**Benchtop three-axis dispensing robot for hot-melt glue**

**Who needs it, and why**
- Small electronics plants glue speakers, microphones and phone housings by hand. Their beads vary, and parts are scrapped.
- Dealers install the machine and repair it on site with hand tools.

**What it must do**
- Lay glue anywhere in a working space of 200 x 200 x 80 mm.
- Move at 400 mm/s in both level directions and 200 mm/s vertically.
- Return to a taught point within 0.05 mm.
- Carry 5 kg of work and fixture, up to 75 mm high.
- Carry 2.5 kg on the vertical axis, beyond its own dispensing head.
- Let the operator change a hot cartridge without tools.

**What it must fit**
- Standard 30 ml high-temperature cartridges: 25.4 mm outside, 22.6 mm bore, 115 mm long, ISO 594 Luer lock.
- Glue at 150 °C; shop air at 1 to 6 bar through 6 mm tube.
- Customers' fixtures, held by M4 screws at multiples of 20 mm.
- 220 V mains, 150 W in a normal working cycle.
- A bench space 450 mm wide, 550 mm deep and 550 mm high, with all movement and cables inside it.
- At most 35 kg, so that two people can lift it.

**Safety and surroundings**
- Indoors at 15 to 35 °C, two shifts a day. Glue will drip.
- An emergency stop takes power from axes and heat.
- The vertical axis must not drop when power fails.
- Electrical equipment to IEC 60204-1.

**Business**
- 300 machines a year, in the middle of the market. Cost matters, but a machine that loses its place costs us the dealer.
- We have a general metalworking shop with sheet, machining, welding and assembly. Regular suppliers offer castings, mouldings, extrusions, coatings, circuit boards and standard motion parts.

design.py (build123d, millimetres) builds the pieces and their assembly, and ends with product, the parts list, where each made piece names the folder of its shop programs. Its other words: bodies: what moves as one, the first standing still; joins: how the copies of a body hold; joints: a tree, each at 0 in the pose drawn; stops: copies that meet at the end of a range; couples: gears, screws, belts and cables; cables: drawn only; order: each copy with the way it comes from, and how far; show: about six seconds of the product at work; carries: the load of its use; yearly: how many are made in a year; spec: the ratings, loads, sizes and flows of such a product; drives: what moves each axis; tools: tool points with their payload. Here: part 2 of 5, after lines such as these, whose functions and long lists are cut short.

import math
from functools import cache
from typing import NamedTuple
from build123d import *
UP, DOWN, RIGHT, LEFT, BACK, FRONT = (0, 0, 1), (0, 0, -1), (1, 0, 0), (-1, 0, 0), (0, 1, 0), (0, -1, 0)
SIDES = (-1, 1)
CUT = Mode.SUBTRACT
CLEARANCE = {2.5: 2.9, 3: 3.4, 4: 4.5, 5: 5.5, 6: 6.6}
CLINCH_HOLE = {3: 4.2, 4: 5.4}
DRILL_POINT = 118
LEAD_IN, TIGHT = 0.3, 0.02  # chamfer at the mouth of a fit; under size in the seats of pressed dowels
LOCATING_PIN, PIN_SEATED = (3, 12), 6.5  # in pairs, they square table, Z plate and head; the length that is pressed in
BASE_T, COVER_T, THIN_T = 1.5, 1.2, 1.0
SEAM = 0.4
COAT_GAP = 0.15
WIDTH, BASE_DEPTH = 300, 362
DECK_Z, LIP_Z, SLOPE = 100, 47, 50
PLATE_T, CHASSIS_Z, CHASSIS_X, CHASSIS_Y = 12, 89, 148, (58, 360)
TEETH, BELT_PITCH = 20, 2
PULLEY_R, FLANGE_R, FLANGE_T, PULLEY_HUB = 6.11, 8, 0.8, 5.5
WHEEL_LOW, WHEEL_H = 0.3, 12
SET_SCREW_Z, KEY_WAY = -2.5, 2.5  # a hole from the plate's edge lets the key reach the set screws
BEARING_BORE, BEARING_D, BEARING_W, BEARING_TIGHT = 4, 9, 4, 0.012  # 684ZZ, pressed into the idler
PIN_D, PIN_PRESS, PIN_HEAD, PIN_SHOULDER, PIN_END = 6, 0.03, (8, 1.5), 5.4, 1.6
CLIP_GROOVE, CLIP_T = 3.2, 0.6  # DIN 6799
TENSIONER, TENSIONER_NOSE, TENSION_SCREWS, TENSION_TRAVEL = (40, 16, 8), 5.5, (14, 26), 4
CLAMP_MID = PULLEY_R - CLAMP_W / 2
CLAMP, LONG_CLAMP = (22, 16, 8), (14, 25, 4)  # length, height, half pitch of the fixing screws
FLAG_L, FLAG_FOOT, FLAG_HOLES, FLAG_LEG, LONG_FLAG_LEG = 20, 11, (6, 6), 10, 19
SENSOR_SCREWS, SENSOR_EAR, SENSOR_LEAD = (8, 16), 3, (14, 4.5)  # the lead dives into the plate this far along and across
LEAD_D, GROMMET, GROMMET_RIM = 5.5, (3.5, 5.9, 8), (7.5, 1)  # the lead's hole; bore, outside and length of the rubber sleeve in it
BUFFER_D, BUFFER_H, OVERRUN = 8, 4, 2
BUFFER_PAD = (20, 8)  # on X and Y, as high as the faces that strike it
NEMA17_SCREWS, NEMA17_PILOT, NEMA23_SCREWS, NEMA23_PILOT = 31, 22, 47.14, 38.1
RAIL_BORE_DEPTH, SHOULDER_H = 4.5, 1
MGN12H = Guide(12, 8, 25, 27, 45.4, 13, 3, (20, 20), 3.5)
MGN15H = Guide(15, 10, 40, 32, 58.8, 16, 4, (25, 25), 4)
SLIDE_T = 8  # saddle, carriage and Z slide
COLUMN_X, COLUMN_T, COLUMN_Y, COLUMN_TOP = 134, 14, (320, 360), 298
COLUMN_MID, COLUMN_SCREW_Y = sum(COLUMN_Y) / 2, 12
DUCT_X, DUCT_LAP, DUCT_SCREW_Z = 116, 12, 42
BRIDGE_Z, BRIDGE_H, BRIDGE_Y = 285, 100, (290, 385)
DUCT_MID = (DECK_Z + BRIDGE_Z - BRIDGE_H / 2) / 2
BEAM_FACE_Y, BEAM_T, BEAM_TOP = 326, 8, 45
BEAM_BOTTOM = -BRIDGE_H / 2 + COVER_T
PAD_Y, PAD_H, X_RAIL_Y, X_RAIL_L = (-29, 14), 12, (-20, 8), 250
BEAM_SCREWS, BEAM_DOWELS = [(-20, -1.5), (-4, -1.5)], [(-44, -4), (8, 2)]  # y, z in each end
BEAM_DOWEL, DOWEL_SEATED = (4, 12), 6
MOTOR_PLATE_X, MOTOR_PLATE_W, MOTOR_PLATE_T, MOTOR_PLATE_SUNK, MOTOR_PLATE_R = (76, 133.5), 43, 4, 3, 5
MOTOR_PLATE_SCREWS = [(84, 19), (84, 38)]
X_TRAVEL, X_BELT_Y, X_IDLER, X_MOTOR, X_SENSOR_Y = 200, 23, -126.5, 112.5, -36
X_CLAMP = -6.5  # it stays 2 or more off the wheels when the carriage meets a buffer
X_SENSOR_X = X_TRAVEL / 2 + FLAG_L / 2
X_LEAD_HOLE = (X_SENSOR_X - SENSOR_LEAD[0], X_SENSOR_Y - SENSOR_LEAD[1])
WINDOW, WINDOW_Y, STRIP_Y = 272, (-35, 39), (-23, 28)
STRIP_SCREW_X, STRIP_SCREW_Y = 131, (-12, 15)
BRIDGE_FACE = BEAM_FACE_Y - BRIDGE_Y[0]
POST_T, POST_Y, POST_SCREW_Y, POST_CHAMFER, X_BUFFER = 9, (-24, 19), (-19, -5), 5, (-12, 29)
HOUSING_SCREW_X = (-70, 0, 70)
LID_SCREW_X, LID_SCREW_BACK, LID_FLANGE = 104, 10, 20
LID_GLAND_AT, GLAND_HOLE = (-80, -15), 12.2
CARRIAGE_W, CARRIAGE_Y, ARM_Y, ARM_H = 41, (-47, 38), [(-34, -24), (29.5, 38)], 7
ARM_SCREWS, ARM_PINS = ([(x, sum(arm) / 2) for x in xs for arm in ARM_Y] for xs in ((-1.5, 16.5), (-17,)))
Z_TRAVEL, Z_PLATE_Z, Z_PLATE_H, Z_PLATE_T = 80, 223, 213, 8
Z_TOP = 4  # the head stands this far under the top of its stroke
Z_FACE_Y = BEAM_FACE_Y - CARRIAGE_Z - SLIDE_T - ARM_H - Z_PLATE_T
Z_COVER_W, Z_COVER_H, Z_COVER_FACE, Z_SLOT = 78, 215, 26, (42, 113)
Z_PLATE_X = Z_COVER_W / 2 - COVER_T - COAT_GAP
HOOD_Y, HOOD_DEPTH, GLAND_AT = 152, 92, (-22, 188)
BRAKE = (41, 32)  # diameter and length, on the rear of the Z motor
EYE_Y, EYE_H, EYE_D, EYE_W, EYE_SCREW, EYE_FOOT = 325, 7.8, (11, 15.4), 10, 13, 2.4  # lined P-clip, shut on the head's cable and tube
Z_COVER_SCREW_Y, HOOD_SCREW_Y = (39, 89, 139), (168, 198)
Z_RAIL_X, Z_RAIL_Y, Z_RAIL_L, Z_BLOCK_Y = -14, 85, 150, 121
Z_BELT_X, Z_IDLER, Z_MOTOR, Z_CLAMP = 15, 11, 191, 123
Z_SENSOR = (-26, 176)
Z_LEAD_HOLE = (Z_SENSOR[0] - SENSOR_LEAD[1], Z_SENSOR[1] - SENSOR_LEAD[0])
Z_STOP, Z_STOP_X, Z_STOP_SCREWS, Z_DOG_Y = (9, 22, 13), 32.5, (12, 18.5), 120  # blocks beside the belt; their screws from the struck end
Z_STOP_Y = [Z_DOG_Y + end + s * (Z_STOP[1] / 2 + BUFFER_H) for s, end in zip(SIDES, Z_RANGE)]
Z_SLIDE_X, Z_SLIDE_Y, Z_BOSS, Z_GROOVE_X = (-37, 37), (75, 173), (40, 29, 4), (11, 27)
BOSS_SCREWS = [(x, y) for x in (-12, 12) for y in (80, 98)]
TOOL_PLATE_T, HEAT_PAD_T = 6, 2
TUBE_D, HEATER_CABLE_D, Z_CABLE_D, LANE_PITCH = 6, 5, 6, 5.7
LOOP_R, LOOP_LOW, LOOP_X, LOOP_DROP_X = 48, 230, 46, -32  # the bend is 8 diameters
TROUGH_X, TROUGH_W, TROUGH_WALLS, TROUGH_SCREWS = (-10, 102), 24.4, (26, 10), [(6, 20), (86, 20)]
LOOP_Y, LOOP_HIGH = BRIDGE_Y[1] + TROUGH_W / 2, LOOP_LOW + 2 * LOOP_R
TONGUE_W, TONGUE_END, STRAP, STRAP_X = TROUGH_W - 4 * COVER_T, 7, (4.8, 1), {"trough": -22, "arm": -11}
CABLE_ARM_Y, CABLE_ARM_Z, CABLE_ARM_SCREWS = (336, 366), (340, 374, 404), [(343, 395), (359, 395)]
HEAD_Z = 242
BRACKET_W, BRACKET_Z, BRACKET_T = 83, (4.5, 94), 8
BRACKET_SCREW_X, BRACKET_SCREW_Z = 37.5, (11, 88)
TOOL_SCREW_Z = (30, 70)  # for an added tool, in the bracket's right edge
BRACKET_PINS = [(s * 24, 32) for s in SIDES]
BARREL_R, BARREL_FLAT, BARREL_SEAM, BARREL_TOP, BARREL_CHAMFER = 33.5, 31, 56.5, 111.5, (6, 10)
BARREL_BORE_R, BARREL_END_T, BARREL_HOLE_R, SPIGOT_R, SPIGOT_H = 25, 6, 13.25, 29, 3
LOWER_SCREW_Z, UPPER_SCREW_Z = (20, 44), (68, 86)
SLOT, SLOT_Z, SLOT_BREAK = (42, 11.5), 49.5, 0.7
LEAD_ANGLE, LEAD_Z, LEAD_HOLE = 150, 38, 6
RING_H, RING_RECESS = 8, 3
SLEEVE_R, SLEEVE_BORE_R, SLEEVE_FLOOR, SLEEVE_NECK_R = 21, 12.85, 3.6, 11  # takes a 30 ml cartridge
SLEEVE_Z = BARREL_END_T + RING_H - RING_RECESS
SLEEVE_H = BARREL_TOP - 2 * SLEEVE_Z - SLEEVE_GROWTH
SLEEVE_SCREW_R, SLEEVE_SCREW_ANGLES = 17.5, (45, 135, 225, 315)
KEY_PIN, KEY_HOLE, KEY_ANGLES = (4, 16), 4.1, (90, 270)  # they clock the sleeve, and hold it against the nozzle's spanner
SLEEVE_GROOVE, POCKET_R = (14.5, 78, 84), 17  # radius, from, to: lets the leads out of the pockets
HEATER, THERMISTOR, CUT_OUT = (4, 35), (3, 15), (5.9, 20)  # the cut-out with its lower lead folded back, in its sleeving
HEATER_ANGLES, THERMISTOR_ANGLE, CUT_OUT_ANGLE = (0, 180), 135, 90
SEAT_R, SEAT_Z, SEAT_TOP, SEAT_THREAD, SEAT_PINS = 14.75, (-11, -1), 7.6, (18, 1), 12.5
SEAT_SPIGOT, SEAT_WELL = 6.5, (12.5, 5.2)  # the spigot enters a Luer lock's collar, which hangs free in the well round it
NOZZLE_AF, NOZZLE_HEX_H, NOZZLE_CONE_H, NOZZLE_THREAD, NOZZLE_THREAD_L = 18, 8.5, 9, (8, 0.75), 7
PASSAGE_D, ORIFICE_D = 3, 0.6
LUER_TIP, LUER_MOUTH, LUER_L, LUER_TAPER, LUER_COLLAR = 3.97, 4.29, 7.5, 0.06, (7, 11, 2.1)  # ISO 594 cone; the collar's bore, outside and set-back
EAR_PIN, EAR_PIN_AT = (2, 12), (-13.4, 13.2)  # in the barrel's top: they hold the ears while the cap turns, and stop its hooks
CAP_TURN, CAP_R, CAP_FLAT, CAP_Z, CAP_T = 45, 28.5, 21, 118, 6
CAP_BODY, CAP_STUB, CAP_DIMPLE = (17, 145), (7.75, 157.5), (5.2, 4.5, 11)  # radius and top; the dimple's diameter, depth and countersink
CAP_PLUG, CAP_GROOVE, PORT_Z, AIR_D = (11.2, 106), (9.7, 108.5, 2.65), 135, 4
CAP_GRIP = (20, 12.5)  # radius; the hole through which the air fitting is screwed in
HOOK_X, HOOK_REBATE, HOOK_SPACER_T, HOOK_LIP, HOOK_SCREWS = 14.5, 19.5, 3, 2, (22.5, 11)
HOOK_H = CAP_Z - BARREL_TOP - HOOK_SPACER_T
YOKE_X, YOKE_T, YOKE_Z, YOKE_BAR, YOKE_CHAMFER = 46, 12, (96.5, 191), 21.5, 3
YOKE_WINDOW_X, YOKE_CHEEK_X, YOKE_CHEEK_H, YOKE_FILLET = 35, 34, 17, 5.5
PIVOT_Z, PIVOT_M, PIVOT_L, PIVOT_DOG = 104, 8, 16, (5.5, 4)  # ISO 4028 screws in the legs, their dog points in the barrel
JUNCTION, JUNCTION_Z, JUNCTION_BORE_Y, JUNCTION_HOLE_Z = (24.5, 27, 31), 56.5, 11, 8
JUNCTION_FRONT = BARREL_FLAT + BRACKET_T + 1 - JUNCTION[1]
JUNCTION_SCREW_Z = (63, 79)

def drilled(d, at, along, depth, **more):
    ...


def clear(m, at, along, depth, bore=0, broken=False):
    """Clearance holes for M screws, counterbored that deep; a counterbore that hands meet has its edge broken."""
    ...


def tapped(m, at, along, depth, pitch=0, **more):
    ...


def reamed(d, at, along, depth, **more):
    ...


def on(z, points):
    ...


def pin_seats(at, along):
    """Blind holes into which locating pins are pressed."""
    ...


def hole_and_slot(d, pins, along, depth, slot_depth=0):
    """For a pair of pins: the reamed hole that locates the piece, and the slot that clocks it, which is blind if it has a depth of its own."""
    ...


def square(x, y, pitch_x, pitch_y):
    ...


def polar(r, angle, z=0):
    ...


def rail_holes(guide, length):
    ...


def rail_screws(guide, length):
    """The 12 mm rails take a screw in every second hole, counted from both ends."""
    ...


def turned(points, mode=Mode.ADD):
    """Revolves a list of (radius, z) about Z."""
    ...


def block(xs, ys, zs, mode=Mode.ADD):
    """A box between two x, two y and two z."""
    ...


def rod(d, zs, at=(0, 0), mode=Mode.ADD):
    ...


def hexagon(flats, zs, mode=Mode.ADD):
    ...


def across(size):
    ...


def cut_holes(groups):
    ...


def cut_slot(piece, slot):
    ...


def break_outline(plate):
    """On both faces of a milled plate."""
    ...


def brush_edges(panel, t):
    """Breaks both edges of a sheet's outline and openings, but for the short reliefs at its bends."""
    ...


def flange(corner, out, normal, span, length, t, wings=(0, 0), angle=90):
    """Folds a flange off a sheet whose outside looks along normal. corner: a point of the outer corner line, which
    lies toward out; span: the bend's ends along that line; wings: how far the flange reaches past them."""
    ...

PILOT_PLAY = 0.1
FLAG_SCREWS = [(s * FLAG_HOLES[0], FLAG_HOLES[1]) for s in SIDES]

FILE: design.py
# ---------------------------------------------------------------- columns and X axis

def on_column(face, points):
    """Points of the beam's end on a column's left or right face. A column lies with x toward the machine's rear, y up and z to the machine's right."""
    return [(BEAM_FACE_Y - z - COLUMN_MID, BRIDGE_Z + y - CHASSIS_Z, face * COLUMN_T / 2) for y, z in points]


def dowel_seats(side):
    """The beam's dowels enter the inner face."""
    return hole_and_slot(BEAM_DOWEL[0], on_column(-side, BEAM_DOWELS), (0, 0, side), COLUMN_T, BEAM_DOWEL[1] - DOWEL_SEATED + 1)


def column_holes(side):
    rear = (COLUMN_Y[1] - COLUMN_Y[0]) / 2
    return {
        "beam": clear(6, on_column(side, BEAM_SCREWS), (0, 0, -side), COLUMN_T, bore=6.5),
        "beam dowel": dowel_seats(side)[0],
        "chassis": tapped(6, [(s * COLUMN_SCREW_Y, 0, 0) for s in SIDES], BACK, 15, blind=True),
        "chassis dowel": reamed(5, [(0, 0, 0)], BACK, 9, blind=True),
        "duct": tapped(3, [(rear, DUCT_MID + s * DUCT_SCREW_Z - CHASSIS_Z, 0) for s in SIDES], LEFT, 8, blind=True),
    }


@cache
def make_column(side):
    with BuildPart() as column:
        block(across(COLUMN_Y[1] - COLUMN_Y[0]), (0, COLUMN_TOP - CHASSIS_Z), across(COLUMN_T))
        cut_holes(column_holes(side))
        cut_slot(column, dowel_seats(side)[1])
    return column.part


DUCT_D = COLUMN_Y[1] - COLUMN_Y[0]
DUCT_HOLES = {"screws": clear(3, [(COLUMN_X + COLUMN_T / 2 - DUCT_X, DUCT_D / 2 + THIN_T, s * DUCT_SCREW_Z) for s in SIDES], FRONT, THIN_T)}


@cache
def make_column_duct():
    """Hides the cables on a column's inner side; its long leg laps the column's rear edge."""
    t, zs, width = THIN_T, across(BRIDGE_Z - BRIDGE_H / 2 - DECK_Z - 2 * SEAM), COLUMN_X - DUCT_X
    with BuildPart() as duct:
        block((0, t), (-DUCT_D / 2 + 2 * t, DUCT_D / 2 - t), zs)
        flange((0, -DUCT_D / 2, 0), FRONT, LEFT, zs, width - SEAM, t)
        flange((0, DUCT_D / 2 + t, 0), BACK, LEFT, zs, width + DUCT_LAP, t)
        cut_holes(DUCT_HOLES)
    return duct.part


BEAM_HOLES = {
    "rails": tapped(3, [(u, y, PAD_H) for y in X_RAIL_Y for u in rail_screws(MGN12H, X_RAIL_L)], DOWN, 6, blind=True),
    "posts": tapped(3, [(s * STRIP_SCREW_X, y, PAD_H) for s in SIDES for y in POST_SCREW_Y], DOWN, 7, blind=True),
    "motor plate": tapped(3, on(0, MOTOR_PLATE_SCREWS), DOWN, BEAM_T),
    "key way": drilled(KEY_WAY, [(X_MOTOR, BEAM_TOP, SET_SCREW_Z)], FRONT, BEAM_TOP - X_BELT_Y - FLANGE_R),
    "pulley": drilled(2 * FLANGE_R + 1, [(X_MOTOR, X_BELT_Y, 0)], DOWN, BEAM_T),
    "tensioner": tapped(4, [(X_IDLER + u, X_BELT_Y, 0) for u in TENSION_SCREWS], DOWN, BEAM_T),
    "sensors": tapped(3, [(s * (X_SENSOR_X + u), X_SENSOR_Y, 0) for s in SIDES for u in SENSOR_SCREWS], DOWN, BEAM_T),
    "leads": drilled(LEAD_D, [(s * X_LEAD_HOLE[0], X_LEAD_HOLE[1], 0) for s in SIDES], DOWN, BEAM_T),
    "housing": tapped(3, [(x, BEAM_BOTTOM, -BEAM_T / 2) for x in HOUSING_SCREW_X], BACK, 8, blind=True),
    **{f"end {s}": tapped(6, [(s * COLUMN_X, *p) for p in BEAM_SCREWS], (-s, 0, 0), 14, blind=True) for s in SIDES},
    **{f"dowel {s}": reamed(BEAM_DOWEL[0] - TIGHT, [(s * COLUMN_X, *p) for p in BEAM_DOWELS], (-s, 0, 0), DOWEL_SEATED + 1, blind=True) for s in SIDES},
}
PAD_LIP_Y = X_RAIL_Y[0] - MGN12H.rail_w / 2
MOTOR_POCKET = (MOTOR_PLATE_X[0], X_BELT_Y - MOTOR_PLATE_W / 2, MOTOR_PLATE_SUNK - BEAM_T)  # its inner corner and floor; it is open to the end and the top
MOTOR_POCKET_SIZE = (COLUMN_X + MOTOR_PLATE_R - MOTOR_POCKET[0], BEAM_TOP + MOTOR_PLATE_R - MOTOR_POCKET[1])


@cache
def make_beam():
    """A plate with a raised pad for the rails; the lower rail lies on the pad's lip, the upper is clocked to it."""
    xs = across(2 * COLUMN_X)
    with BuildPart() as beam:
        block(xs, (BEAM_BOTTOM, BEAM_TOP), (-BEAM_T, 0))
        block(xs, PAD_Y, (0, PAD_H))
        block(xs, (PAD_Y[0], PAD_LIP_Y), (PAD_H, PAD_H + SHOULDER_H))
        with BuildSketch() as slot:
            with Locations((X_IDLER, X_BELT_Y)):
                SlotCenterToCenter(TENSION_TRAVEL, PIN_D + 0.6)
        extrude(slot.sketch, amount=-BEAM_T, mode=CUT)
        with BuildSketch(Plane(MOTOR_POCKET)):
            RectangleRounded(*MOTOR_POCKET_SIZE, MOTOR_PLATE_R, align=Align.MIN)
        extrude(amount=-MOTOR_PLATE_SUNK, mode=CUT)
        cut_holes(BEAM_HOLES)
    return beam.part


MOTOR_PLATE_HOLES = {
    "motor": drilled(CLEARANCE[3], on(0, square(X_MOTOR, X_BELT_Y, NEMA17_SCREWS, NEMA17_SCREWS)), DOWN, MOTOR_PLATE_T, sink=6.8),
    "beam": clear(3, on(0, MOTOR_PLATE_SCREWS), DOWN, MOTOR_PLATE_T),
}


@cache
def make_motor_plate():
    """The belt draws it against the end of the beam's pocket. It comes out through the lid with motor and pulley, and
    the guide stays as it is."""
    with BuildPart() as plate:
        with BuildSketch() as outline:
            with Locations((sum(MOTOR_PLATE_X) / 2, X_BELT_Y)):
                Rectangle(MOTOR_PLATE_X[1] - MOTOR_PLATE_X[0], MOTOR_PLATE_W)
            fillet(outline.vertices().group_by(Axis.X)[0], MOTOR_PLATE_R + 0.5)
            with Locations((X_MOTOR, X_BELT_Y)):
                Circle((NEMA17_PILOT + PILOT_PLAY) / 2, mode=CUT)
        extrude(amount=-MOTOR_PLATE_T)
        cut_holes(MOTOR_PLATE_HOLES)
    return plate.part


POST_H = BRIDGE_FACE - PAD_H
X_END_HOLES = {
    "beam": clear(3, [(0, y, POST_H) for y in POST_SCREW_Y], DOWN, POST_H, bore=5),
    "strip": tapped(3, [(0, y, POST_H) for y in STRIP_SCREW_Y], DOWN, 8, blind=True),
}


@cache
def make_x_end_block():
    """Carries the front strip and a buffer; its corner is cut back for the idler."""
    with BuildPart() as end:
        with BuildSketch(Plane.YZ):
            Polygon((POST_Y[0], 0), (POST_Y[1] - POST_CHAMFER, 0), (POST_Y[1], POST_CHAMFER), (POST_Y[1], POST_H), (POST_Y[0], POST_H), align=None)
        extrude(amount=POST_T / 2, both=True)
        cut_holes(X_END_HOLES)
    return end.part


X_BLOCK_SCREWS = [p for y in X_RAIL_Y for p in square(0, y, *MGN12H.screws)]
CARRIAGE_HOLES = {
    "blocks": clear(3, on(SLIDE_T, [p for p in X_BLOCK_SCREWS if p[1] > ARM_Y[0][1]]), DOWN, SLIDE_T, bore=3),
    "blocks in arm": clear(3, on(SLIDE_T + ARM_H, [p for p in X_BLOCK_SCREWS if p[1] < ARM_Y[0][1]]), DOWN, SLIDE_T + ARM_H, bore=3 + ARM_H),
    "clamp": clear(3, [(X_CLAMP + s * LONG_CLAMP[2], X_BELT_Y + CLAMP_MID, SLIDE_T) for s in SIDES], DOWN, SLIDE_T, bore=3),
    "flag": tapped(3, [(u, X_SENSOR_Y - v, SLIDE_T) for u, v in FLAG_SCREWS], DOWN, SLIDE_T),
    "z plate": tapped(4, on(SLIDE_T + ARM_H, ARM_SCREWS), DOWN, 9.5, blind=True),
    "pins": pin_seats(on(SLIDE_T + ARM_H, ARM_PINS), DOWN),
}


@cache
def make_x_carriage():
    """Its two arms reach out through the slots above and below the front strip."""
    with BuildPart() as carriage:
        block(across(CARRIAGE_W), CARRIAGE_Y, (0, SLIDE_T))
        for arm in ARM_Y:
            block(across(CARRIAGE_W), arm, (SLIDE_T, SLIDE_T + ARM_H))
        cut_holes(CARRIAGE_HOLES)
    return carriage.part


BRIDGE_BACK = BEAM_FACE_Y - BRIDGE_Y[1]
HOUSING_HOLES = {
    "beam": clear(3, [(x, -BRIDGE_H / 2, -BEAM_T / 2) for x in HOUSING_SCREW_X], BACK, COVER_T),
    **{f"lid {k}": clear(3, [(s * LID_SCREW_X, k * BRIDGE_H / 2, BRIDGE_BACK + LID_SCREW_BACK) for s in SIDES], (0, -k, 0), COVER_T) for k in SIDES},
}


@cache
def make_bridge_housing(brushed=True):
    t, bend, depth = COVER_T, 2 * COVER_T, BRIDGE_Y[1] - BRIDGE_Y[0]
    xs, ys = across(WIDTH - 2 * bend), across(BRIDGE_H - 2 * bend)
    with BuildPart() as housing:
        block(xs, ys, (BRIDGE_FACE - t, BRIDGE_FACE))
        for s in SIDES:
            flange((s * WIDTH / 2, 0, BRIDGE_FACE), (s, 0, 0), UP, ys, depth, t, (t - SEAM, t - SEAM))
            flange((0, s * BRIDGE_H / 2, BRIDGE_FACE), (0, s, 0), UP, xs, depth, t, (bend, bend))
        for s in SIDES:  # the columns and ducts pass the floor
            block((s * (DUCT_X - SEAM), s * WIDTH / 2), (-BRIDGE_H / 2, BEAM_BOTTOM), (BRIDGE_BACK, BEAM_FACE_Y - COLUMN_Y[0] + SEAM), CUT)
        block(across(WINDOW), WINDOW_Y, (BRIDGE_FACE - t, BRIDGE_FACE), CUT)
        if brushed:
            brush_edges(housing, t)
        cut_holes(HOUSING_HOLES)
    return housing.part


LID_Y = BRIDGE_H / 2 - COVER_T - COAT_GAP
TROUGH_Z, SHELF_Z = (z - TUBE_D / 2 - COVER_T for z in (LOOP_LOW, LOOP_HIGH))
LID_HOLES = {
    **{f"nuts {k}": drilled(CLINCH_HOLE[3], [(s * LID_SCREW_X, k * LID_Y, LID_SCREW_BACK) for s in SIDES], (0, -k, 0), COVER_T) for k in SIDES},
    "gland": drilled(GLAND_HOLE, on(0, [LID_GLAND_AT]), UP, COVER_T),
    "trough": drilled(CLINCH_HOLE[3], [(x, TROUGH_Z + z - BRIDGE_Z, 0) for x, z in TROUGH_SCREWS], UP, COVER_T),
}


@cache
def make_bridge_lid(brushed=True):
    """Closes the bridge at the rear."""
    t, xs = COVER_T, across(WIDTH - 2 * (COVER_T + SEAM))
    with BuildPart() as lid:
        block(xs, across(2 * LID_Y - 4 * t), (0, t))
        for s in SIDES:
            flange((0, s * LID_Y, 0), (0, s, 0), DOWN, xs, LID_FLANGE, t)
        if brushed:
            brush_edges(lid, t)
        cut_holes(LID_HOLES)
    return lid.part


def notch_tongue(x):
    """Two notches keep a strap in its place."""
    for s in SIDES:
        block((x - STRAP[0] / 2 - 0.3, x + STRAP[0] / 2 + 0.3), (s * (TONGUE_W / 2 - STRAP[1]), s * TONGUE_W / 2), (0, COVER_T), CUT)


TROUGH_HOLES = {"screws": clear(3, [(x, COVER_T - TROUGH_W / 2, z) for x, z in TROUGH_SCREWS], FRONT, COVER_T)}


@cache
def make_cable_trough():
    """The loop rolls between its walls; the fixed ends are strapped to its tongue."""
    t = COVER_T
    with BuildPart() as trough:
        block((STRAP_X["trough"] - TONGUE_END, TROUGH_X[1]), across(TONGUE_W), (0, t))
        for s, height in zip(SIDES, TROUGH_WALLS):
            flange((0, s * TROUGH_W / 2, 0), (0, s, 0), DOWN, TROUGH_X, height, t)
        notch_tongue(STRAP_X["trough"])
        cut_holes(TROUGH_HOLES)
    return trough.part


STRIP_HOLES = {"screws": clear(3, [(s * STRIP_SCREW_X, y, COVER_T) for s in SIDES for y in STRIP_SCREW_Y], DOWN, COVER_T)}


@cache
def make_front_strip(brushed=True):
    with BuildPart() as strip:
        with BuildSketch():
            with Locations((0, sum(STRIP_Y) / 2)):
                RectangleRounded(WINDOW - 2 * SEAM, STRIP_Y[1] - STRIP_Y[0], 1)
        extrude(amount=COVER_T)
        if brushed:
            brush_edges(strip, COVER_T)
        cut_holes(STRIP_HOLES)
    return strip.part


# ---------------------------------------------------------------- Z axis

Z_MOTOR_SCREWS = square(Z_BELT_X, Z_MOTOR, NEMA17_SCREWS, NEMA17_SCREWS)
Z_RAIL_SEAT = ((Z_RAIL_X - MGN15H.rail_w / 2, Z_RAIL_X + MGN15H.rail_w / 2 + 0.5), (0, Z_PLATE_H), (-SHOULDER_H, 0))
Z_PLATE_PIN_HOLE, Z_PLATE_SLOT = hole_and_slot(LOCATING_PIN[0], [(x, y + BRIDGE_Z - Z_PLATE_Z, -Z_PLATE_T) for x, y in ARM_PINS], UP, Z_PLATE_T - SHOULDER_H)
Z_PLATE_HOLES = {
    "carriage": clear(4, [(x, y + BRIDGE_Z - Z_PLATE_Z, 0) for x, y in ARM_SCREWS], DOWN, Z_PLATE_T, bore=4.2),
    "rail": tapped(3, [(Z_RAIL_X, Z_RAIL_Y + u, -SHOULDER_H) for u in rail_screws(MGN15H, Z_RAIL_L)], DOWN, Z_PLATE_T - SHOULDER_H),
    "pin": reamed(PIN_D, [(Z_BELT_X, Z_IDLER, 0)], DOWN, Z_PLATE_T),
    "locating pin": Z_PLATE_PIN_HOLE,
    "stops": clear(3, [(Z_STOP_X, y + s * u, -Z_PLATE_T) for s, y in zip(SIDES, Z_STOP_Y) for u in Z_STOP_SCREWS], UP, Z_PLATE_T, bore=3),
    "key way": drilled(KEY_WAY, [(Z_BELT_X, Z_PLATE_H, SET_SCREW_Z)], FRONT, Z_PLATE_H - Z_MOTOR - NEMA17_PILOT / 2),
    "sensor": tapped(3, [(Z_SENSOR[0], Z_SENSOR[1] + u, 0) for u in SENSOR_SCREWS], DOWN, Z_PLATE_T),
    "lead": drilled(LEAD_D, on(0, [Z_LEAD_HOLE]), DOWN, Z_PLATE_T),
    **{f"covers {s}": tapped(3, [(s * Z_PLATE_X, y, -Z_PLATE_T / 2) for y in Z_COVER_SCREW_Y + HOOD_SCREW_Y], (-s, 0, 0), 7.5, blind=True) for s in SIDES},
}


@cache
def make_z_plate():
    """The motor slides in its slots to tension the belt."""
    with BuildPart() as plate:
        with BuildSketch():
            with Locations((0, Z_PLATE_H / 2)):
                RectangleRounded(2 * Z_PLATE_X, Z_PLATE_H, 1)
            with Locations((Z_BELT_X, Z_MOTOR)):
                SlotCenterToCenter(TENSION_TRAVEL - 1, NEMA17_PILOT + PILOT_PLAY, rotation=90, mode=CUT)
            with Locations(*Z_MOTOR_SCREWS):
                SlotCenterToCenter(TENSION_TRAVEL - 1, CLEARANCE[3], rotation=90, mode=CUT)
        extrude(amount=-Z_PLATE_T)
        block(*Z_RAIL_SEAT, CUT)
        cut_holes(Z_PLATE_HOLES)
        cut_slot(plate, Z_PLATE_SLOT)
    return plate.part


Z_STOP_HOLES = {
    "fixing": tapped(3, [(0, u, 0) for u in Z_STOP_SCREWS], UP, 6.5, blind=True),
    "buffer": tapped(3, [(0, 0, Z_STOP[2] / 2)], BACK, 7, blind=True),
}


@cache
def make_z_stop_block():
    """Two on the plate carry the buffers end on; the third, under the slide, strikes them."""
    with BuildPart() as stop:
        block(across(Z_STOP[0]), (0, Z_STOP[1]), (0, Z_STOP[2]))
        cut_holes(Z_STOP_HOLES)
    return stop.part


Z_FLAG_Y = Z_SENSOR[1] - FLAG_L / 2 - Z_TOP
Z_SLIDE_HOLES = {
    "block": clear(3, on(SLIDE_T, square(Z_RAIL_X, Z_BLOCK_Y, *MGN15H.screws)), DOWN, SLIDE_T, bore=3),
    "clamp": clear(3, [(Z_BELT_X + CLAMP_MID, Z_CLAMP + s * CLAMP[2], SLIDE_T) for s in SIDES], DOWN, SLIDE_T - SHOULDER_H, bore=3),
    "flag": tapped(3, [(Z_SENSOR[0] + v, Z_FLAG_Y + u, SLIDE_T) for u, v in FLAG_SCREWS], DOWN, SLIDE_T),
    "stop": clear(3, [(Z_STOP_X, Z_DOG_Y - Z_STOP[1] / 2 + u, SLIDE_T) for u in Z_STOP_SCREWS], DOWN, SLIDE_T, bore=3),
    "tool plate": tapped(4, on(SLIDE_T + Z_BOSS[2], BOSS_SCREWS), DOWN, SLIDE_T + Z_BOSS[2]),
}


@cache
def make_z_slide():
    """Its boss reaches through the slot in the Z housing."""
    with BuildPart() as slide:
        block(Z_SLIDE_X, Z_SLIDE_Y, (0, SLIDE_T))
        block(across(Z_BOSS[0]), (Z_SLIDE_Y[0], Z_SLIDE_Y[0] + Z_BOSS[1]), (SLIDE_T, SLIDE_T + Z_BOSS[2]))
        block(Z_GROOVE_X, Z_SLIDE_Y, (0, SHOULDER_H), CUT)
        cut_holes(Z_SLIDE_HOLES)
    return slide.part


def side_holes(heights):
    return {s: clear(3, [(s * Z_COVER_W / 2, y, -Z_PLATE_T / 2) for y in heights], (-s, 0, 0), COVER_T) for s in SIDES}


Z_COVER_HOLES = side_holes(Z_COVER_SCREW_Y)
HOOD_HOLES = {
    **side_holes(HOOD_SCREW_Y),
    "gland": drilled(GLAND_HOLE, on(-HOOD_DEPTH, [GLAND_AT]), UP, COVER_T),
    "eye": drilled(CLINCH_HOLE[3], [(-EYE_SCREW, Z_COVER_H, Z_FACE_Y - EYE_Y)], FRONT, COVER_T),
    "arm": clear(3, [(-Z_COVER_W / 2, z - Z_PLATE_Z, Z_FACE_Y - y) for y, z in CABLE_ARM_SCREWS], RIGHT, COVER_T),
}


@cache
def make_z_housing(brushed=True):
    t, bend = COVER_T, 2 * COVER_T
    xs, ys = across(Z_COVER_W - 2 * bend), (0, Z_COVER_H - bend)
    with BuildPart() as housing:
        block(xs, ys, (Z_COVER_FACE - t, Z_COVER_FACE))
        for s in SIDES:
            flange((s * Z_COVER_W / 2, 0, Z_COVER_FACE), (s, 0, 0), UP, ys, Z_COVER_FACE + Z_PLATE_T, t, (0, t - SEAM))
        block(across(Z_COVER_W), (HOOD_Y - SEAM, Z_COVER_H), (-Z_PLATE_T, SEAM), CUT)
        flange((0, Z_COVER_H, Z_COVER_FACE), BACK, UP, xs, Z_COVER_FACE - SEAM, t, (bend, bend))
        with BuildSketch(Plane.XY.offset(Z_COVER_FACE)) as slot:
            RectangleRounded(Z_SLOT[0], 2 * Z_SLOT[1], 2)
        extrude(slot.sketch, amount=-t, mode=CUT)
        if brushed:
            brush_edges(housing, t)
        cut_holes(Z_COVER_HOLES)
    return housing.part


@cache
def make_motor_hood():
    """Covers the Z motor and its brake above the bridge; it is open below, for air."""
    t, bend = COVER_T, 2 * COVER_T
    xs, zs, height = across(Z_COVER_W - 2 * bend), (bend - HOOD_DEPTH, 0), Z_COVER_H - HOOD_Y
    with BuildPart() as hood:
        block(xs, (Z_COVER_H - t, Z_COVER_H), zs)
        for s in SIDES:
            flange((s * Z_COVER_W / 2, Z_COVER_H, 0), (s, 0, 0), BACK, zs, height, t, (t - SEAM, 0))
        flange((0, Z_COVER_H, -HOOD_DEPTH), DOWN, BACK, xs, height, t, (bend, bend))
        cut_holes(HOOD_HOLES)
    return hood.part


CABLE_ARM_X = COVER_T - Z_COVER_W / 2
CABLE_ARM_HOLES = {"nuts": drilled(CLINCH_HOLE[3], [(CABLE_ARM_X, y - LOOP_Y, z - SHELF_Z) for y, z in CABLE_ARM_SCREWS], RIGHT, COVER_T)}


@cache
def make_cable_arm():
    """Reaches from inside the hood down behind the bridge; the loop's moving ends are strapped to its shelf."""
    t, (front, rear), edge = COVER_T, [y - LOOP_Y for y in CABLE_ARM_Y], TONGUE_W / 2
    knee, neck, top = [z - SHELF_Z for z in CABLE_ARM_Z]
    with BuildPart() as arm:
        with BuildSketch(Plane.YZ.offset(CABLE_ARM_X)):
            Polygon((-edge, 2 * t), (edge, 2 * t), (edge, knee + edge), (rear, neck), (rear, top), (front, top), (front, neck), (-edge, knee), align=None)
        extrude(amount=t)
        flange((CABLE_ARM_X, 0, 0), DOWN, LEFT, across(TONGUE_W), STRAP_X["arm"] + TONGUE_END - CABLE_ARM_X, t)
        notch_tongue(STRAP_X["arm"])
        cut_holes(CABLE_ARM_HOLES)
    return arm.part


# ---------------------------------------------------------------- head

BRACKET_SCREWS = [(s * BRACKET_SCREW_X, z) for s in SIDES for z in BRACKET_SCREW_Z]
TOOL_PLATE_HOLES = {
    "slide": drilled(CLEARANCE[4], [(x, y + Z_PLATE_Z - HEAD_Z, TOOL_PLATE_T) for x, y in BOSS_SCREWS], DOWN, TOOL_PLATE_T, sink=9),
    "bracket": tapped(3, on(TOOL_PLATE_T, BRACKET_SCREWS), DOWN, TOOL_PLATE_T),
    "pins": reamed(LOCATING_PIN[0] - TIGHT, on(TOOL_PLATE_T, BRACKET_PINS), DOWN, TOOL_PLATE_T),
}
HEAT_PAD_HOLES = {"screws": clear(3, on(HEAT_PAD_T, BRACKET_SCREWS + BRACKET_PINS), DOWN, HEAT_PAD_T)}
BRACKET_PIN_HOLE, BRACKET_SLOT = hole_and_slot(LOCATING_PIN[0], on(0, BRACKET_PINS), UP, BRACKET_T, LOCATING_PIN[1] - TOOL_PLATE_T - HEAT_PAD_T + 1)
BRACKET_HOLES = {
    "tool plate": clear(3, on(BRACKET_T, BRACKET_SCREWS), DOWN, BRACKET_T, bore=3),
    "locating pin": BRACKET_PIN_HOLE,
    "lower barrel": clear(4, [(0, z, 0) for z in LOWER_SCREW_Z], UP, BRACKET_T, bore=4.2),
    "upper barrel": clear(4, [(0, z, 0) for z in UPPER_SCREW_Z], UP, BRACKET_T, bore=4.2),
    "junction": tapped(3, [(-BRACKET_W / 2, z, BRACKET_T / 2) for z in JUNCTION_SCREW_Z], RIGHT, 8, blind=True),
    "tool": tapped(4, [(BRACKET_W / 2, z, BRACKET_T / 2) for z in TOOL_SCREW_Z], LEFT, 8, blind=True),
}


def head_plate(thickness, holes):
    with BuildPart() as plate:
        with BuildSketch():
            with Locations((0, sum(BRACKET_Z) / 2)):
                RectangleRounded(BRACKET_W, BRACKET_Z[1] - BRACKET_Z[0], 1)
        extrude(amount=thickness)
        cut_holes(holes)
    return plate.part


@cache
def make_tool_plate():
    return head_plate(TOOL_PLATE_T, TOOL_PLATE_HOLES)


@cache
def make_heat_pad():
    return head_plate(HEAT_PAD_T, HEAT_PAD_HOLES)


@cache
def make_head_bracket():
    with BuildPart() as bracket:
        add(head_plate(BRACKET_T, BRACKET_HOLES))
        break_outline(bracket)
        cut_slot(bracket, BRACKET_SLOT)
    return bracket.part


SEAM_BREAK = 0.5

LOWER_OUTSIDE = [(BARREL_R - BARREL_CHAMFER[0], 0), (BARREL_R, BARREL_CHAMFER[1]), (BARREL_R, BARREL_SEAM - SEAM_BREAK), (BARREL_R - SEAM_BREAK, BARREL_SEAM),
                 (SPIGOT_R - 0.03, BARREL_SEAM), (SPIGOT_R - 0.03, BARREL_SEAM + SPIGOT_H - 0.5), (SPIGOT_R - 0.53, BARREL_SEAM + SPIGOT_H)]
LOWER_INSIDE = [(BARREL_BORE_R + 0.5, BARREL_SEAM + SPIGOT_H), (BARREL_BORE_R, BARREL_SEAM + SPIGOT_H - 0.5), (BARREL_BORE_R, BARREL_END_T), (BARREL_HOLE_R, BARREL_END_T), (BARREL_HOLE_R, 0)]
BARREL_WALL = BARREL_FLAT - BARREL_BORE_R + 0.2
KEY_POINTS, SLEEVE_SCREWS = [polar(POCKET_R, angle) for angle in KEY_ANGLES], [polar(SLEEVE_SCREW_R, angle) for angle in SLEEVE_SCREW_ANGLES]
LOWER_BARREL_HOLES = {
    "bracket": tapped(4, [(0, BARREL_FLAT, z) for z in LOWER_SCREW_Z], FRONT, BARREL_WALL),
    "lead": drilled(LEAD_HOLE, [polar(BARREL_R, LEAD_ANGLE, LEAD_Z)], polar(-1, LEAD_ANGLE), BARREL_R - BARREL_BORE_R + 0.5, sink=LEAD_HOLE + 2),
    "pins": reamed(KEY_PIN[0] - TIGHT, KEY_POINTS, UP, BARREL_END_T),
    "sleeve": clear(3, SLEEVE_SCREWS, UP, BARREL_END_T, bore=3),
}


@cache
def make_lower_barrel():
    with BuildPart() as barrel:
        turned(LOWER_OUTSIDE + LOWER_INSIDE)
        block(across(2 * BARREL_R), (BARREL_FLAT, BARREL_R + 1), (0, BARREL_SEAM), CUT)
        with BuildSketch(Plane.XZ) as slot:
            with Locations((0, SLOT_Z)):
                SlotOverall(*SLOT)
        extrude(slot.sketch, amount=BARREL_R + 1, mode=CUT)
        chamfer([e for e in barrel.edges(Select.LAST) if abs(math.hypot((e @ 0.5).X, (e @ 0.5).Y) - BARREL_R) < 0.01 and abs((e @ 0.5).Z - SLOT_Z) < SLOT[1] / 2 + 0.01], SLOT_BREAK)
        cut_holes(LOWER_BARREL_HOLES)
    return barrel.part


UPPER_H = BARREL_TOP - BARREL_SEAM
UPPER_OUTSIDE = [(BARREL_R - SEAM_BREAK, 0), (BARREL_R, SEAM_BREAK), (BARREL_R, UPPER_H - 1), (BARREL_R - 1, UPPER_H)]
UPPER_INSIDE = [(BARREL_HOLE_R, UPPER_H), (BARREL_HOLE_R, UPPER_H - BARREL_END_T), (BARREL_BORE_R, UPPER_H - BARREL_END_T), (BARREL_BORE_R, SPIGOT_H + 0.7),
                (BARREL_BORE_R + 0.5, SPIGOT_H + 0.2), (SPIGOT_R, SPIGOT_H + 0.2), (SPIGOT_R, 0.3), (SPIGOT_R + 0.3, 0)]
UPPER_BARREL_HOLES = {
    "bracket": tapped(4, [(0, BARREL_FLAT, z - BARREL_SEAM) for z in UPPER_SCREW_Z], FRONT, BARREL_WALL),
    **{f"pivot {s}": drilled(PIVOT_DOG[0] + 0.1, [(s * BARREL_R, 0, PIVOT_Z - BARREL_SEAM)], (-s, 0, 0), PIVOT_DOG[1] + 0.5, blind=True) for s in SIDES},
    "ear pins": reamed(EAR_PIN[0] - TIGHT, [tuple(Vector(*EAR_PIN_AT, UPPER_H).rotate(Axis.Z, CAP_TURN + angle)) for angle in (0, 180)], DOWN, BARREL_END_T),
}


@cache
def make_upper_barrel():
    with BuildPart() as barrel:
        turned(UPPER_OUTSIDE + UPPER_INSIDE)
        block(across(2 * BARREL_R), (BARREL_FLAT, BARREL_R + 1), (0, UPPER_H), CUT)
        cut_holes(UPPER_BARREL_HOLES)
    return barrel.part


RING_OUTSIDE = [(BARREL_BORE_R - 0.2, 0), (BARREL_BORE_R - 0.2, RING_H)]
RING_INSIDE = [(SLEEVE_R + 0.5, RING_H), (SLEEVE_R + 0.1, RING_H - 0.4), (SLEEVE_R + 0.1, RING_H - RING_RECESS), (BARREL_HOLE_R, RING_H - RING_RECESS), (BARREL_HOLE_R, 0)]
RING_HOLES = {"pins": drilled(KEY_HOLE, KEY_POINTS, UP, RING_H - RING_RECESS), "screws": clear(3, SLEEVE_SCREWS, UP, RING_H - RING_RECESS)}


@cache
def make_insulating_ring():
    with BuildPart() as ring:
        turned(RING_OUTSIDE + RING_INSIDE)
        cut_holes(RING_HOLES)
    return ring.part


POCKET_DEPTH = {size: SLEEVE_H - SLEEVE_GROOVE[1] + size[1] for size in (HEATER, THERMISTOR, CUT_OUT)}
SLEEVE_NECK_Z = SEAT_Z[1] - SLEEVE_Z
SLEEVE_THREAD_TOP = SLEEVE_FLOOR - (SLEEVE_BORE_R - SEAT_THREAD[0] / 2) / math.tan(math.radians(DRILL_POINT / 2))
SLEEVE_OUTSIDE = [(SLEEVE_NECK_R - 0.3, SLEEVE_NECK_Z), (SLEEVE_NECK_R, SLEEVE_NECK_Z + 0.3), (SLEEVE_NECK_R, 0),
                  (SLEEVE_R - 0.5, 0), (SLEEVE_R, 0.5), (SLEEVE_R, SLEEVE_H - 0.5), (SLEEVE_R - 0.5, SLEEVE_H)]
SLEEVE_INSIDE = [(SLEEVE_BORE_R + 0.5, SLEEVE_H), (SLEEVE_BORE_R, SLEEVE_H - 1), (SLEEVE_BORE_R, SLEEVE_FLOOR), (SEAT_THREAD[0] / 2, SLEEVE_THREAD_TOP), (SEAT_THREAD[0] / 2, SLEEVE_NECK_Z)]
SLEEVE_HOLES = {
    name: drilled(size[0] + 0.1, [polar(POCKET_R, a, SLEEVE_H) for a in angles], DOWN, POCKET_DEPTH[size], blind=True)
    for name, size, angles in (("heaters", HEATER, HEATER_ANGLES), ("thermistor", THERMISTOR, [THERMISTOR_ANGLE]), ("cut-out", CUT_OUT, [CUT_OUT_ANGLE]))
} | {"pins": drilled(KEY_HOLE, KEY_POINTS, UP, KEY_PIN[1] - SLEEVE_Z + 1, blind=True), "screws": tapped(3, SLEEVE_SCREWS, UP, 9, blind=True)}


@cache
def make_heater_sleeve():
    """Four screws draw its foot through the lower ring onto the barrel's floor; its neck carries and heats the nozzle."""
    r, low, high = SLEEVE_GROOVE
    with BuildPart() as sleeve:
        turned(SLEEVE_OUTSIDE + SLEEVE_INSIDE)
        turned([(r, low), (SLEEVE_R + 1, low), (SLEEVE_R + 1, high), (r, high)], CUT)
        cut_holes(SLEEVE_HOLES)
    return sleeve.part


SEAT_RELIEF = (8.2, 1.6)
SEAT_OUTSIDE = [(SEAT_R - 1, SEAT_Z[0]), (SEAT_R, SEAT_Z[0] + 1), (SEAT_R, SEAT_Z[1]),
                (SEAT_THREAD[0] / 2, SEAT_Z[1]), (SEAT_THREAD[0] / 2, SEAT_TOP - 0.7), (SEAT_THREAD[0] / 2 - 0.7, SEAT_TOP)]
SEAT_BORES = {
    "nozzle": tapped(NOZZLE_THREAD[0], [(0, 0, SEAT_Z[0])], UP, NOZZLE_THREAD_L + 1.2, NOZZLE_THREAD[1], blind=True),
    "luer": drilled(3.6, [(0, 0, SEAT_TOP)], DOWN, LUER_L + 1),
}
SEAT_CONE = [(LUER_MOUTH / 2 + LEAD_IN, SEAT_TOP), *[((LUER_MOUTH - LUER_TAPER * depth) / 2, SEAT_TOP - depth) for depth in (LEAD_IN, LUER_L)]]
SEAT_HOLES = {"spanner": drilled(2, [(0, s * SEAT_PINS, SEAT_Z[0]) for s in SIDES], UP, 3, blind=True)}


@cache
def make_nozzle_seat():
    """Screws into the sleeve's neck; the cartridge's tip wedges in its cone, and the air pressure drives it tighter."""
    r, width = SEAT_RELIEF
    with BuildPart() as seat:
        turned([(0, SEAT_Z[0]), *SEAT_OUTSIDE, (0, SEAT_TOP)])
        turned([(r, SEAT_Z[1]), (SEAT_R, SEAT_Z[1]), (SEAT_R, SEAT_Z[1] + width), (r, SEAT_Z[1] + width)], CUT)
        turned([(0, SEAT_TOP), *SEAT_CONE, (0, SEAT_CONE[-1][1])], CUT)
        with BuildSketch(Plane.XY.offset(SEAT_TOP)):
            Circle(SEAT_WELL[0] / 2)
            Circle(SEAT_SPIGOT / 2, mode=CUT)
        extrude(amount=-SEAT_WELL[1], mode=CUT)
        cut_holes(SEAT_BORES | SEAT_HOLES)
    return seat.part


NOZZLE_CORNER, NOZZLE_TIP, NOZZLE_RELIEF = NOZZLE_AF / math.sqrt(3), -NOZZLE_HEX_H - NOZZLE_CONE_H, (3.4, 1.3)
NOZZLE_OUTSIDE = [(0.8, NOZZLE_TIP), (NOZZLE_CORNER + 0.2, -NOZZLE_HEX_H + 0.2), (NOZZLE_CORNER + 0.2, 0), (NOZZLE_THREAD[0] / 2, 0),
                  (NOZZLE_THREAD[0] / 2, NOZZLE_THREAD_L - 0.7), (NOZZLE_THREAD[0] / 2 - 0.7, NOZZLE_THREAD_L)]
NOZZLE_BORES = {
    "passage": drilled(PASSAGE_D, [(0, 0, NOZZLE_THREAD_L)], DOWN, NOZZLE_THREAD_L - NOZZLE_TIP - 3.5, blind=True),
    "orifice": drilled(ORIFICE_D, [(0, 0, NOZZLE_TIP)], UP, 3.5),
}


@cache
def make_nozzle():
    r, width = NOZZLE_RELIEF
    with BuildPart() as nozzle:
        turned([(0, NOZZLE_TIP), *NOZZLE_OUTSIDE, (0, NOZZLE_THREAD_L)])
        hexagon(NOZZLE_AF, (NOZZLE_TIP, NOZZLE_THREAD_L), Mode.INTERSECT)
        turned([(r, 0), (NOZZLE_AF, 0), (NOZZLE_AF, width), (r, width)], CUT)
        cut_holes(NOZZLE_BORES)
    return nozzle.part


CAP_OUTSIDE = [(r, z - CAP_Z) for r, z in (
    (CAP_PLUG[0] - 0.6, CAP_PLUG[1]), (CAP_PLUG[0], CAP_PLUG[1] + 1.2), (CAP_PLUG[0], CAP_Z),
    (CAP_R, CAP_Z), (CAP_R, CAP_Z + CAP_T), (CAP_BODY[0], CAP_Z + CAP_T), (CAP_BODY[0], CAP_BODY[1] - 0.7), (CAP_BODY[0] - 0.7, CAP_BODY[1]),
    (CAP_STUB[0], CAP_BODY[1]), (CAP_STUB[0], CAP_STUB[1] - 0.5), (CAP_STUB[0] - 0.5, CAP_STUB[1]))]
CAP_HOLES = {
    "air": drilled(AIR_D, [(0, 0, CAP_PLUG[1] - CAP_Z)], UP, PORT_Z + 3 - CAP_PLUG[1], blind=True),
    "hooks": clear(2.5, on(CAP_T, square(0, 0, 2 * HOOK_SCREWS[0], 2 * HOOK_SCREWS[1])), DOWN, CAP_T, bore=1.9),
    "port": tapped(5, [(0, CAP_BODY[0], PORT_Z - CAP_Z)], FRONT, 7, blind=True, head=(12, 1.2)),
    "cross way": drilled(3, [(0, CAP_BODY[0], PORT_Z - CAP_Z)], FRONT, CAP_BODY[0]),
}


@cache
def make_air_cap():
    """Plugs the cartridge and leads the air in behind its piston. Its countersink draws the knob's screw, and the yoke, upright."""
    r, low, width = CAP_GROOVE[0], CAP_GROOVE[1] - CAP_Z, CAP_GROOVE[2]
    top, (dimple, depth, sink) = CAP_OUTSIDE[-1][1], CAP_DIMPLE
    with BuildPart() as cap:
        turned([(0, CAP_OUTSIDE[0][1]), *CAP_OUTSIDE, (0, top)])
        turned([(r, low), (CAP_R, low), (CAP_R, low + width), (r, low + width)], CUT)
        for s in SIDES:
            block(across(2 * CAP_R), (s * CAP_FLAT, s * (CAP_R + 1)), (0, CAP_T), CUT)
        turned([(0, top), (sink / 2, top), (dimple / 2, top - (sink - dimple) / 2), (dimple / 2, top - depth), (0, top - depth)], CUT)
        cut_holes(CAP_HOLES)
    return cap.part


CAP_GRIP_HOLES = {"fitting": drilled(CAP_GRIP[1], [(0, CAP_GRIP[0], PORT_Z - CAP_Z)], FRONT, CAP_GRIP[0])}


@cache
def make_cap_grip():
    """Keeps the hand off the hot cap."""
    r, bore, top = CAP_GRIP[0], CAP_BODY[0] + 0.05, CAP_BODY[1] - CAP_Z
    with BuildPart() as grip:
        turned([(bore, CAP_T), (r, CAP_T), (r, top - 1), (r - 1, top), (bore, top)])
        cut_holes(CAP_GRIP_HOLES)
    return grip.part


HOOK_HOLES = {"screws": tapped(2.5, [(HOOK_SCREWS[0], s * HOOK_SCREWS[1], 0) for s in SIDES], DOWN, HOOK_H)}
HOOK_SPACER_HOLES = {"screws": clear(2.5, HOOK_HOLES["screws"].at, DOWN, HOOK_SPACER_T)}


@cache
def make_hook_spacer():
    """Makes room for the cartridge's ear between cap and hook."""
    with BuildPart() as spacer:
        rod(2 * CAP_R, (-HOOK_SPACER_T, 0))
        block((HOOK_REBATE, CAP_R + 1), across(2 * CAP_FLAT), (-HOOK_SPACER_T, 0), Mode.INTERSECT)
        cut_holes(HOOK_SPACER_HOLES)
    return spacer.part


@cache
def make_cap_hook():
    """Stands on the barrel, so the knob's force passes the cartridge by. It takes one ear with a quarter turn, and the
    cap then draws the hot cartridge out."""
    with BuildPart() as hook:
        rod(2 * CAP_R, (-HOOK_H, 0))
        block((HOOK_X, CAP_R + 1), across(2 * CAP_FLAT), (-HOOK_H, 0), Mode.INTERSECT)
        block((HOOK_X, HOOK_REBATE), across(2 * CAP_R), (HOOK_LIP - HOOK_H, 0), CUT)
        cut_holes(HOOK_HOLES)
    return hook.part


YOKE_LOW, YOKE_HIGH = YOKE_Z[0] - PIVOT_Z, YOKE_Z[1] - PIVOT_Z
YOKE_HOLES = {
    "knob": tapped(5, [(0, YOKE_HIGH, 0)], FRONT, YOKE_BAR),
    **{f"pivot {s}": tapped(PIVOT_M, [(s * YOKE_X, 0, 0)], (-s, 0, 0), YOKE_X - YOKE_CHEEK_X) for s in SIDES},
}


@cache
def make_yoke():
    """Carries the knob's 2,500 N at most, of which the air asks 240, and swings forward for loading."""
    cheek, bar = YOKE_LOW + YOKE_CHEEK_H, YOKE_HIGH - YOKE_BAR
    with BuildPart() as yoke:
        with BuildSketch() as outline:
            with Locations((0, (YOKE_LOW + YOKE_HIGH) / 2)):
                Rectangle(2 * YOKE_X, YOKE_HIGH - YOKE_LOW)
            chamfer(outline.vertices().group_by(Axis.Y)[-1], YOKE_CHAMFER)
            with Locations((0, (cheek - 3 + bar) / 2)):
                RectangleRounded(2 * YOKE_WINDOW_X, bar - cheek + 3, YOKE_FILLET, mode=CUT)
            with Locations((0, YOKE_LOW)):
                Rectangle(2 * YOKE_CHEEK_X, 2 * YOKE_CHEEK_H + 6, mode=CUT)
        extrude(amount=YOKE_T / 2, both=True)
        cut_holes(YOKE_HOLES)
    return yoke.part


JUNCTION_SCREW_Y = BARREL_FLAT + BRACKET_T / 2 - JUNCTION_FRONT - JUNCTION_BORE_Y
JUNCTION_HOLES = {
    "socket": tapped(12, [(0, 0, JUNCTION[2])], DOWN, 16, 1, blind=True),
    "gland": tapped(8, [(0, 0, 0)], UP, 11.5, 1),
    "vent": drilled(3.5, [(0, -JUNCTION_BORE_Y, JUNCTION_HOLE_Z)], BACK, JUNCTION_BORE_Y),
    "bracket": clear(3, [(-JUNCTION[0] / 2, JUNCTION_SCREW_Y, z - JUNCTION_Z) for z in JUNCTION_SCREW_Z], RIGHT, JUNCTION[0], bore=5.5),
}


@cache
def make_connector_block():
    with BuildPart() as junction:
        block(across(JUNCTION[0]), (-JUNCTION_BORE_Y, JUNCTION[1] - JUNCTION_BORE_Y), (0, JUNCTION[2]))
        chamfer(junction.edges().filter_by(Axis.Z).group_by(Axis.Y)[0], 1.2)
        cut_holes(JUNCTION_HOLES)
    return junction.part


# ---------------------------------------------------------------- standard parts

SCREW_HEADS = {  # head diameter, head height, key
    "Cap": {2.5: (4.5, 2.5, 2), 3: (5.5, 3, 2.5), 4: (7, 4, 3), 5: (8.5, 5, 4), 6: (10, 6, 5)},
    "Button": {3: (5.7, 1.65, 2), 4: (7.6, 2.2, 2.5)},
    "Countersunk": {3: (6.72, 1.86, 2), 4: (8.96, 2.48, 2.5)},
    "Set": {3: (3, 0, 1.5)},
}
SCREW_NORMS = {"Cap": "ISO4762", "Button": "ISO7380", "Countersunk": "ISO10642", "Set": "ISO4026"}


@cache
def make_screw(kind, m, length):
    d, height, key = SCREW_HEADS[kind][m]
    r, lead = m / 2, 0.12 * m
    head = {
        "Cap": [(r, 0), (d / 2, 0), (d / 2, 0.9 * height), (0.45 * d, height), (0, height)],
        "Button": [(r, 0), (d / 2, 0), (d / 2, 0.15 * height), (0.45 * d, 0.45 * height), (0.35 * d, 0.8 * height), (0.23 * d, height), (0, height)],
        "Countersunk": [(r, -height), (d / 2, 0), (0, 0)],
        "Set": [(r, 0), (0, 0)],
    }[kind]
    top = head[-1][1]
    with BuildPart() as screw:
        turned([(0, -length), (r - lead, -length), (r, lead - length), *head])
        hexagon(key, (top - 0.45 * m, top), CUT)
    return screw.part


@cache
def make_nut(m, flats, height, collar=0):
    with BuildPart() as nut:
        hexagon(flats, (0, height))
        if collar:
            rod(flats - 0.4, (height, height + collar))
        rod(m, (0, height + collar), mode=CUT)
    return nut.part


@cache
def make_ring(bore, outside, height):
    with BuildPart() as ring:
        rod(outside, (0, height))
        rod(bore, (0, height), mode=CUT)
    return ring.part


@cache
def make_round(*points):
    with BuildPart() as part:
        turned(points)
    return part.part


def make_clinch_nut(m):
    d, height = {3: (6.3, 1.5), 4: (7.9, 2)}[m]
    return make_round((m / 2, -0.9), (CLINCH_HOLE[m] / 2, -0.9), (CLINCH_HOLE[m] / 2, 0), (d / 2, 0), (d / 2, height), (m / 2, height))


def make_dowel(d, length):
    return make_round((0, 0), (0.4 * d, 0), (d / 2, 0.1 * d), (d / 2, length - 0.1 * d), (0.4 * d, length), (0, length))


def make_studded(d, height, m, length):
    """A round body on z = 0 with a threaded stud below it."""
    return make_round((0, -length), (m / 2, -length), (m / 2, 0), (d / 2, 0), (d / 2, 0.8 * height), (d / 2 - 0.2 * min(height, d / 2), height), (0, height))


@cache
def make_buffer_pad():
    """Its adhesive face lies on z = 0."""
    with BuildPart() as pad:
        block(across(BUFFER_PAD[0]), across(BUFFER_PAD[1]), (0, BUFFER_H))
    return pad.part


def make_outer_ring():
    """With balls and shields."""
    return make_round((2.83, 0.3), (3.75, 0.3), (3.75, 0), (BEARING_D / 2, 0), (BEARING_D / 2, BEARING_W), (3.75, BEARING_W), (3.75, BEARING_W - 0.3), (2.83, BEARING_W - 0.3))


@cache
def make_e_clip():
    with BuildPart() as clip:
        rod(7, (0, CLIP_T))
        rod(CLIP_GROOVE, (0, CLIP_T), mode=CUT)
        block((0, 4), across(2.7), (0, CLIP_T), CUT)
    return clip.part


@cache
def make_o_ring():
    with BuildPart() as ring:
        Torus(10.5, 1)
    return ring.part


@cache
def make_pivot_screw():
    dog, root = PIVOT_DOG[0] / 2, PIVOT_DOG[1] - PIVOT_L
    with BuildPart() as screw:
        turned([(0, -PIVOT_L), (dog - LEAD_IN, -PIVOT_L), (dog, LEAD_IN - PIVOT_L), (dog, root), (PIVOT_M / 2, root), (PIVOT_M / 2, -0.6), (PIVOT_M / 2 - 0.6, 0), (0, 0)])
        hexagon(4, (-5, 0), CUT)
    return screw.part


@cache
def make_jack_screw():
    with BuildPart() as screw:
        hexagon(4.8, (0, 5))
        rod(3, (-5, 0))
        rod(2.5, (1, 5), mode=CUT)
    return screw.part


# ---------------------------------------------------------------- bought units

def guide_race(guide):
    return (guide.rail_h - 3.4, guide.rail_h - 1.4)


@cache
def make_rail(guide, length):
    with BuildPart() as rail:
        block(across(length), across(guide.rail_w), (0, guide.rail_h))
        for s in SIDES:
            block(across(length), (s * (guide.rail_w / 2 - 0.9), s * guide.rail_w / 2), guide_race(guide), CUT)
        cut_holes({"screws": clear(3, [(u, 0, guide.rail_h) for u in rail_holes(guide, length)], DOWN, guide.rail_h, bore=RAIL_BORE_DEPTH)})
    return rail.part


@cache
def make_ball_block(guide):
    low, high = guide_race(guide)
    with BuildPart() as slide:
        block(across(guide.block_l - 13), across(guide.block_w), (guide.gap, guide.height))
        block(across(guide.block_l), across(guide.block_w - 0.8), (guide.gap + 0.3, guide.height - 0.4))  # end caps and wipers
        block(across(guide.block_l), across(guide.rail_w + 0.06), (0, guide.rail_h + 0.3), CUT)
        for s in SIDES:
            block(across(guide.block_l), (s * (guide.rail_w / 2 - 0.87), s * (guide.rail_w / 2 + 1)), (low + 0.02, high - 0.02))
        for at in square(0, 0, *guide.screws):
            rod(3, (guide.height - guide.thread, guide.height), at, CUT)
    return slide.part


MOTORS = {17: (42.3, 48, 5, 20, 2), 23: (56.4, 56, 6.35, 21, 1.6)}  # frame, length, shaft, its length, pilot's height
ROTOR_D, SHAFT_FLAT = {17: 22, 23: 30}, 0.5


@cache
def make_motor(nema, brake=False):
    frame, length, shaft, _, pilot = MOTORS[nema]
    with BuildPart() as motor:
        for top, bottom, size, corner in ((0, -8, frame, 3), (-8, 10 - length, frame - 0.4, 5.5), (10 - length, -length, frame, 3)):
            with BuildSketch(Plane.XY.offset(top)) as outline:
                Rectangle(size, size)
                chamfer(outline.vertices(), corner)
            extrude(amount=bottom - top)
        rod({17: NEMA17_PILOT, 23: NEMA23_PILOT}[nema], (0, pilot))
        block(across(16), (-frame / 2 - 5, 1 - frame / 2), (-length + 0.5, 8 - length))  # socket
        if brake:
            rod(BRAKE[0], (-length - BRAKE[1], -length))
        rod(shaft + 0.06, (-length + 4, pilot), mode=CUT)
        rod(ROTOR_D[nema] + 0.2, (-length + 11.98, -11.98), mode=CUT)
        if nema == 17:
            for at in square(0, 0, NEMA17_SCREWS, NEMA17_SCREWS):
                rod(3, (-4.5, 0), at, CUT)
        else:
            for x, y in square(0, 0, NEMA23_SCREWS, NEMA23_SCREWS):
                rod(5, (-5, 0), (x, y), CUT)
                block((0.78 * x, 2 * x), (0.78 * y, 2 * y), (-length, -5), CUT)
    return motor.part


@cache
def make_rotor(nema):
    _, length, shaft, reach, _ = MOTORS[nema]
    with BuildPart() as rotor:
        rod(shaft, (-length + 5, reach))
        rod(ROTOR_D[nema], (-length + 12, -12))
        block((shaft / 2 - SHAFT_FLAT, shaft), across(shaft), (3, reach), CUT)
    return rotor.part


WHEEL_OUTSIDE = [(FLANGE_R, FLANGE_T), (PULLEY_R, FLANGE_T), (PULLEY_R, WHEEL_H - FLANGE_T), (FLANGE_R, WHEEL_H - FLANGE_T), (FLANGE_R, WHEEL_H)]
IDLER_SEAT_R, IDLER_LAND_R = (BEARING_D - BEARING_TIGHT) / 2, 4  # the shoulders touch the outer rings only
IDLER_SEAT = [(IDLER_LAND_R, BEARING_W), (IDLER_SEAT_R, BEARING_W), (IDLER_SEAT_R, LEAD_IN), (IDLER_SEAT_R + LEAD_IN, 0)]


def cut_teeth(low):
    with BuildSketch(Plane.XY.offset(low + FLANGE_T)) as gaps:
        with PolarLocations(PULLEY_R - 0.15, TEETH, start_angle=180 / TEETH):
            Circle(0.6)
    extrude(gaps.sketch, amount=WHEEL_H - 2 * FLANGE_T, mode=CUT)
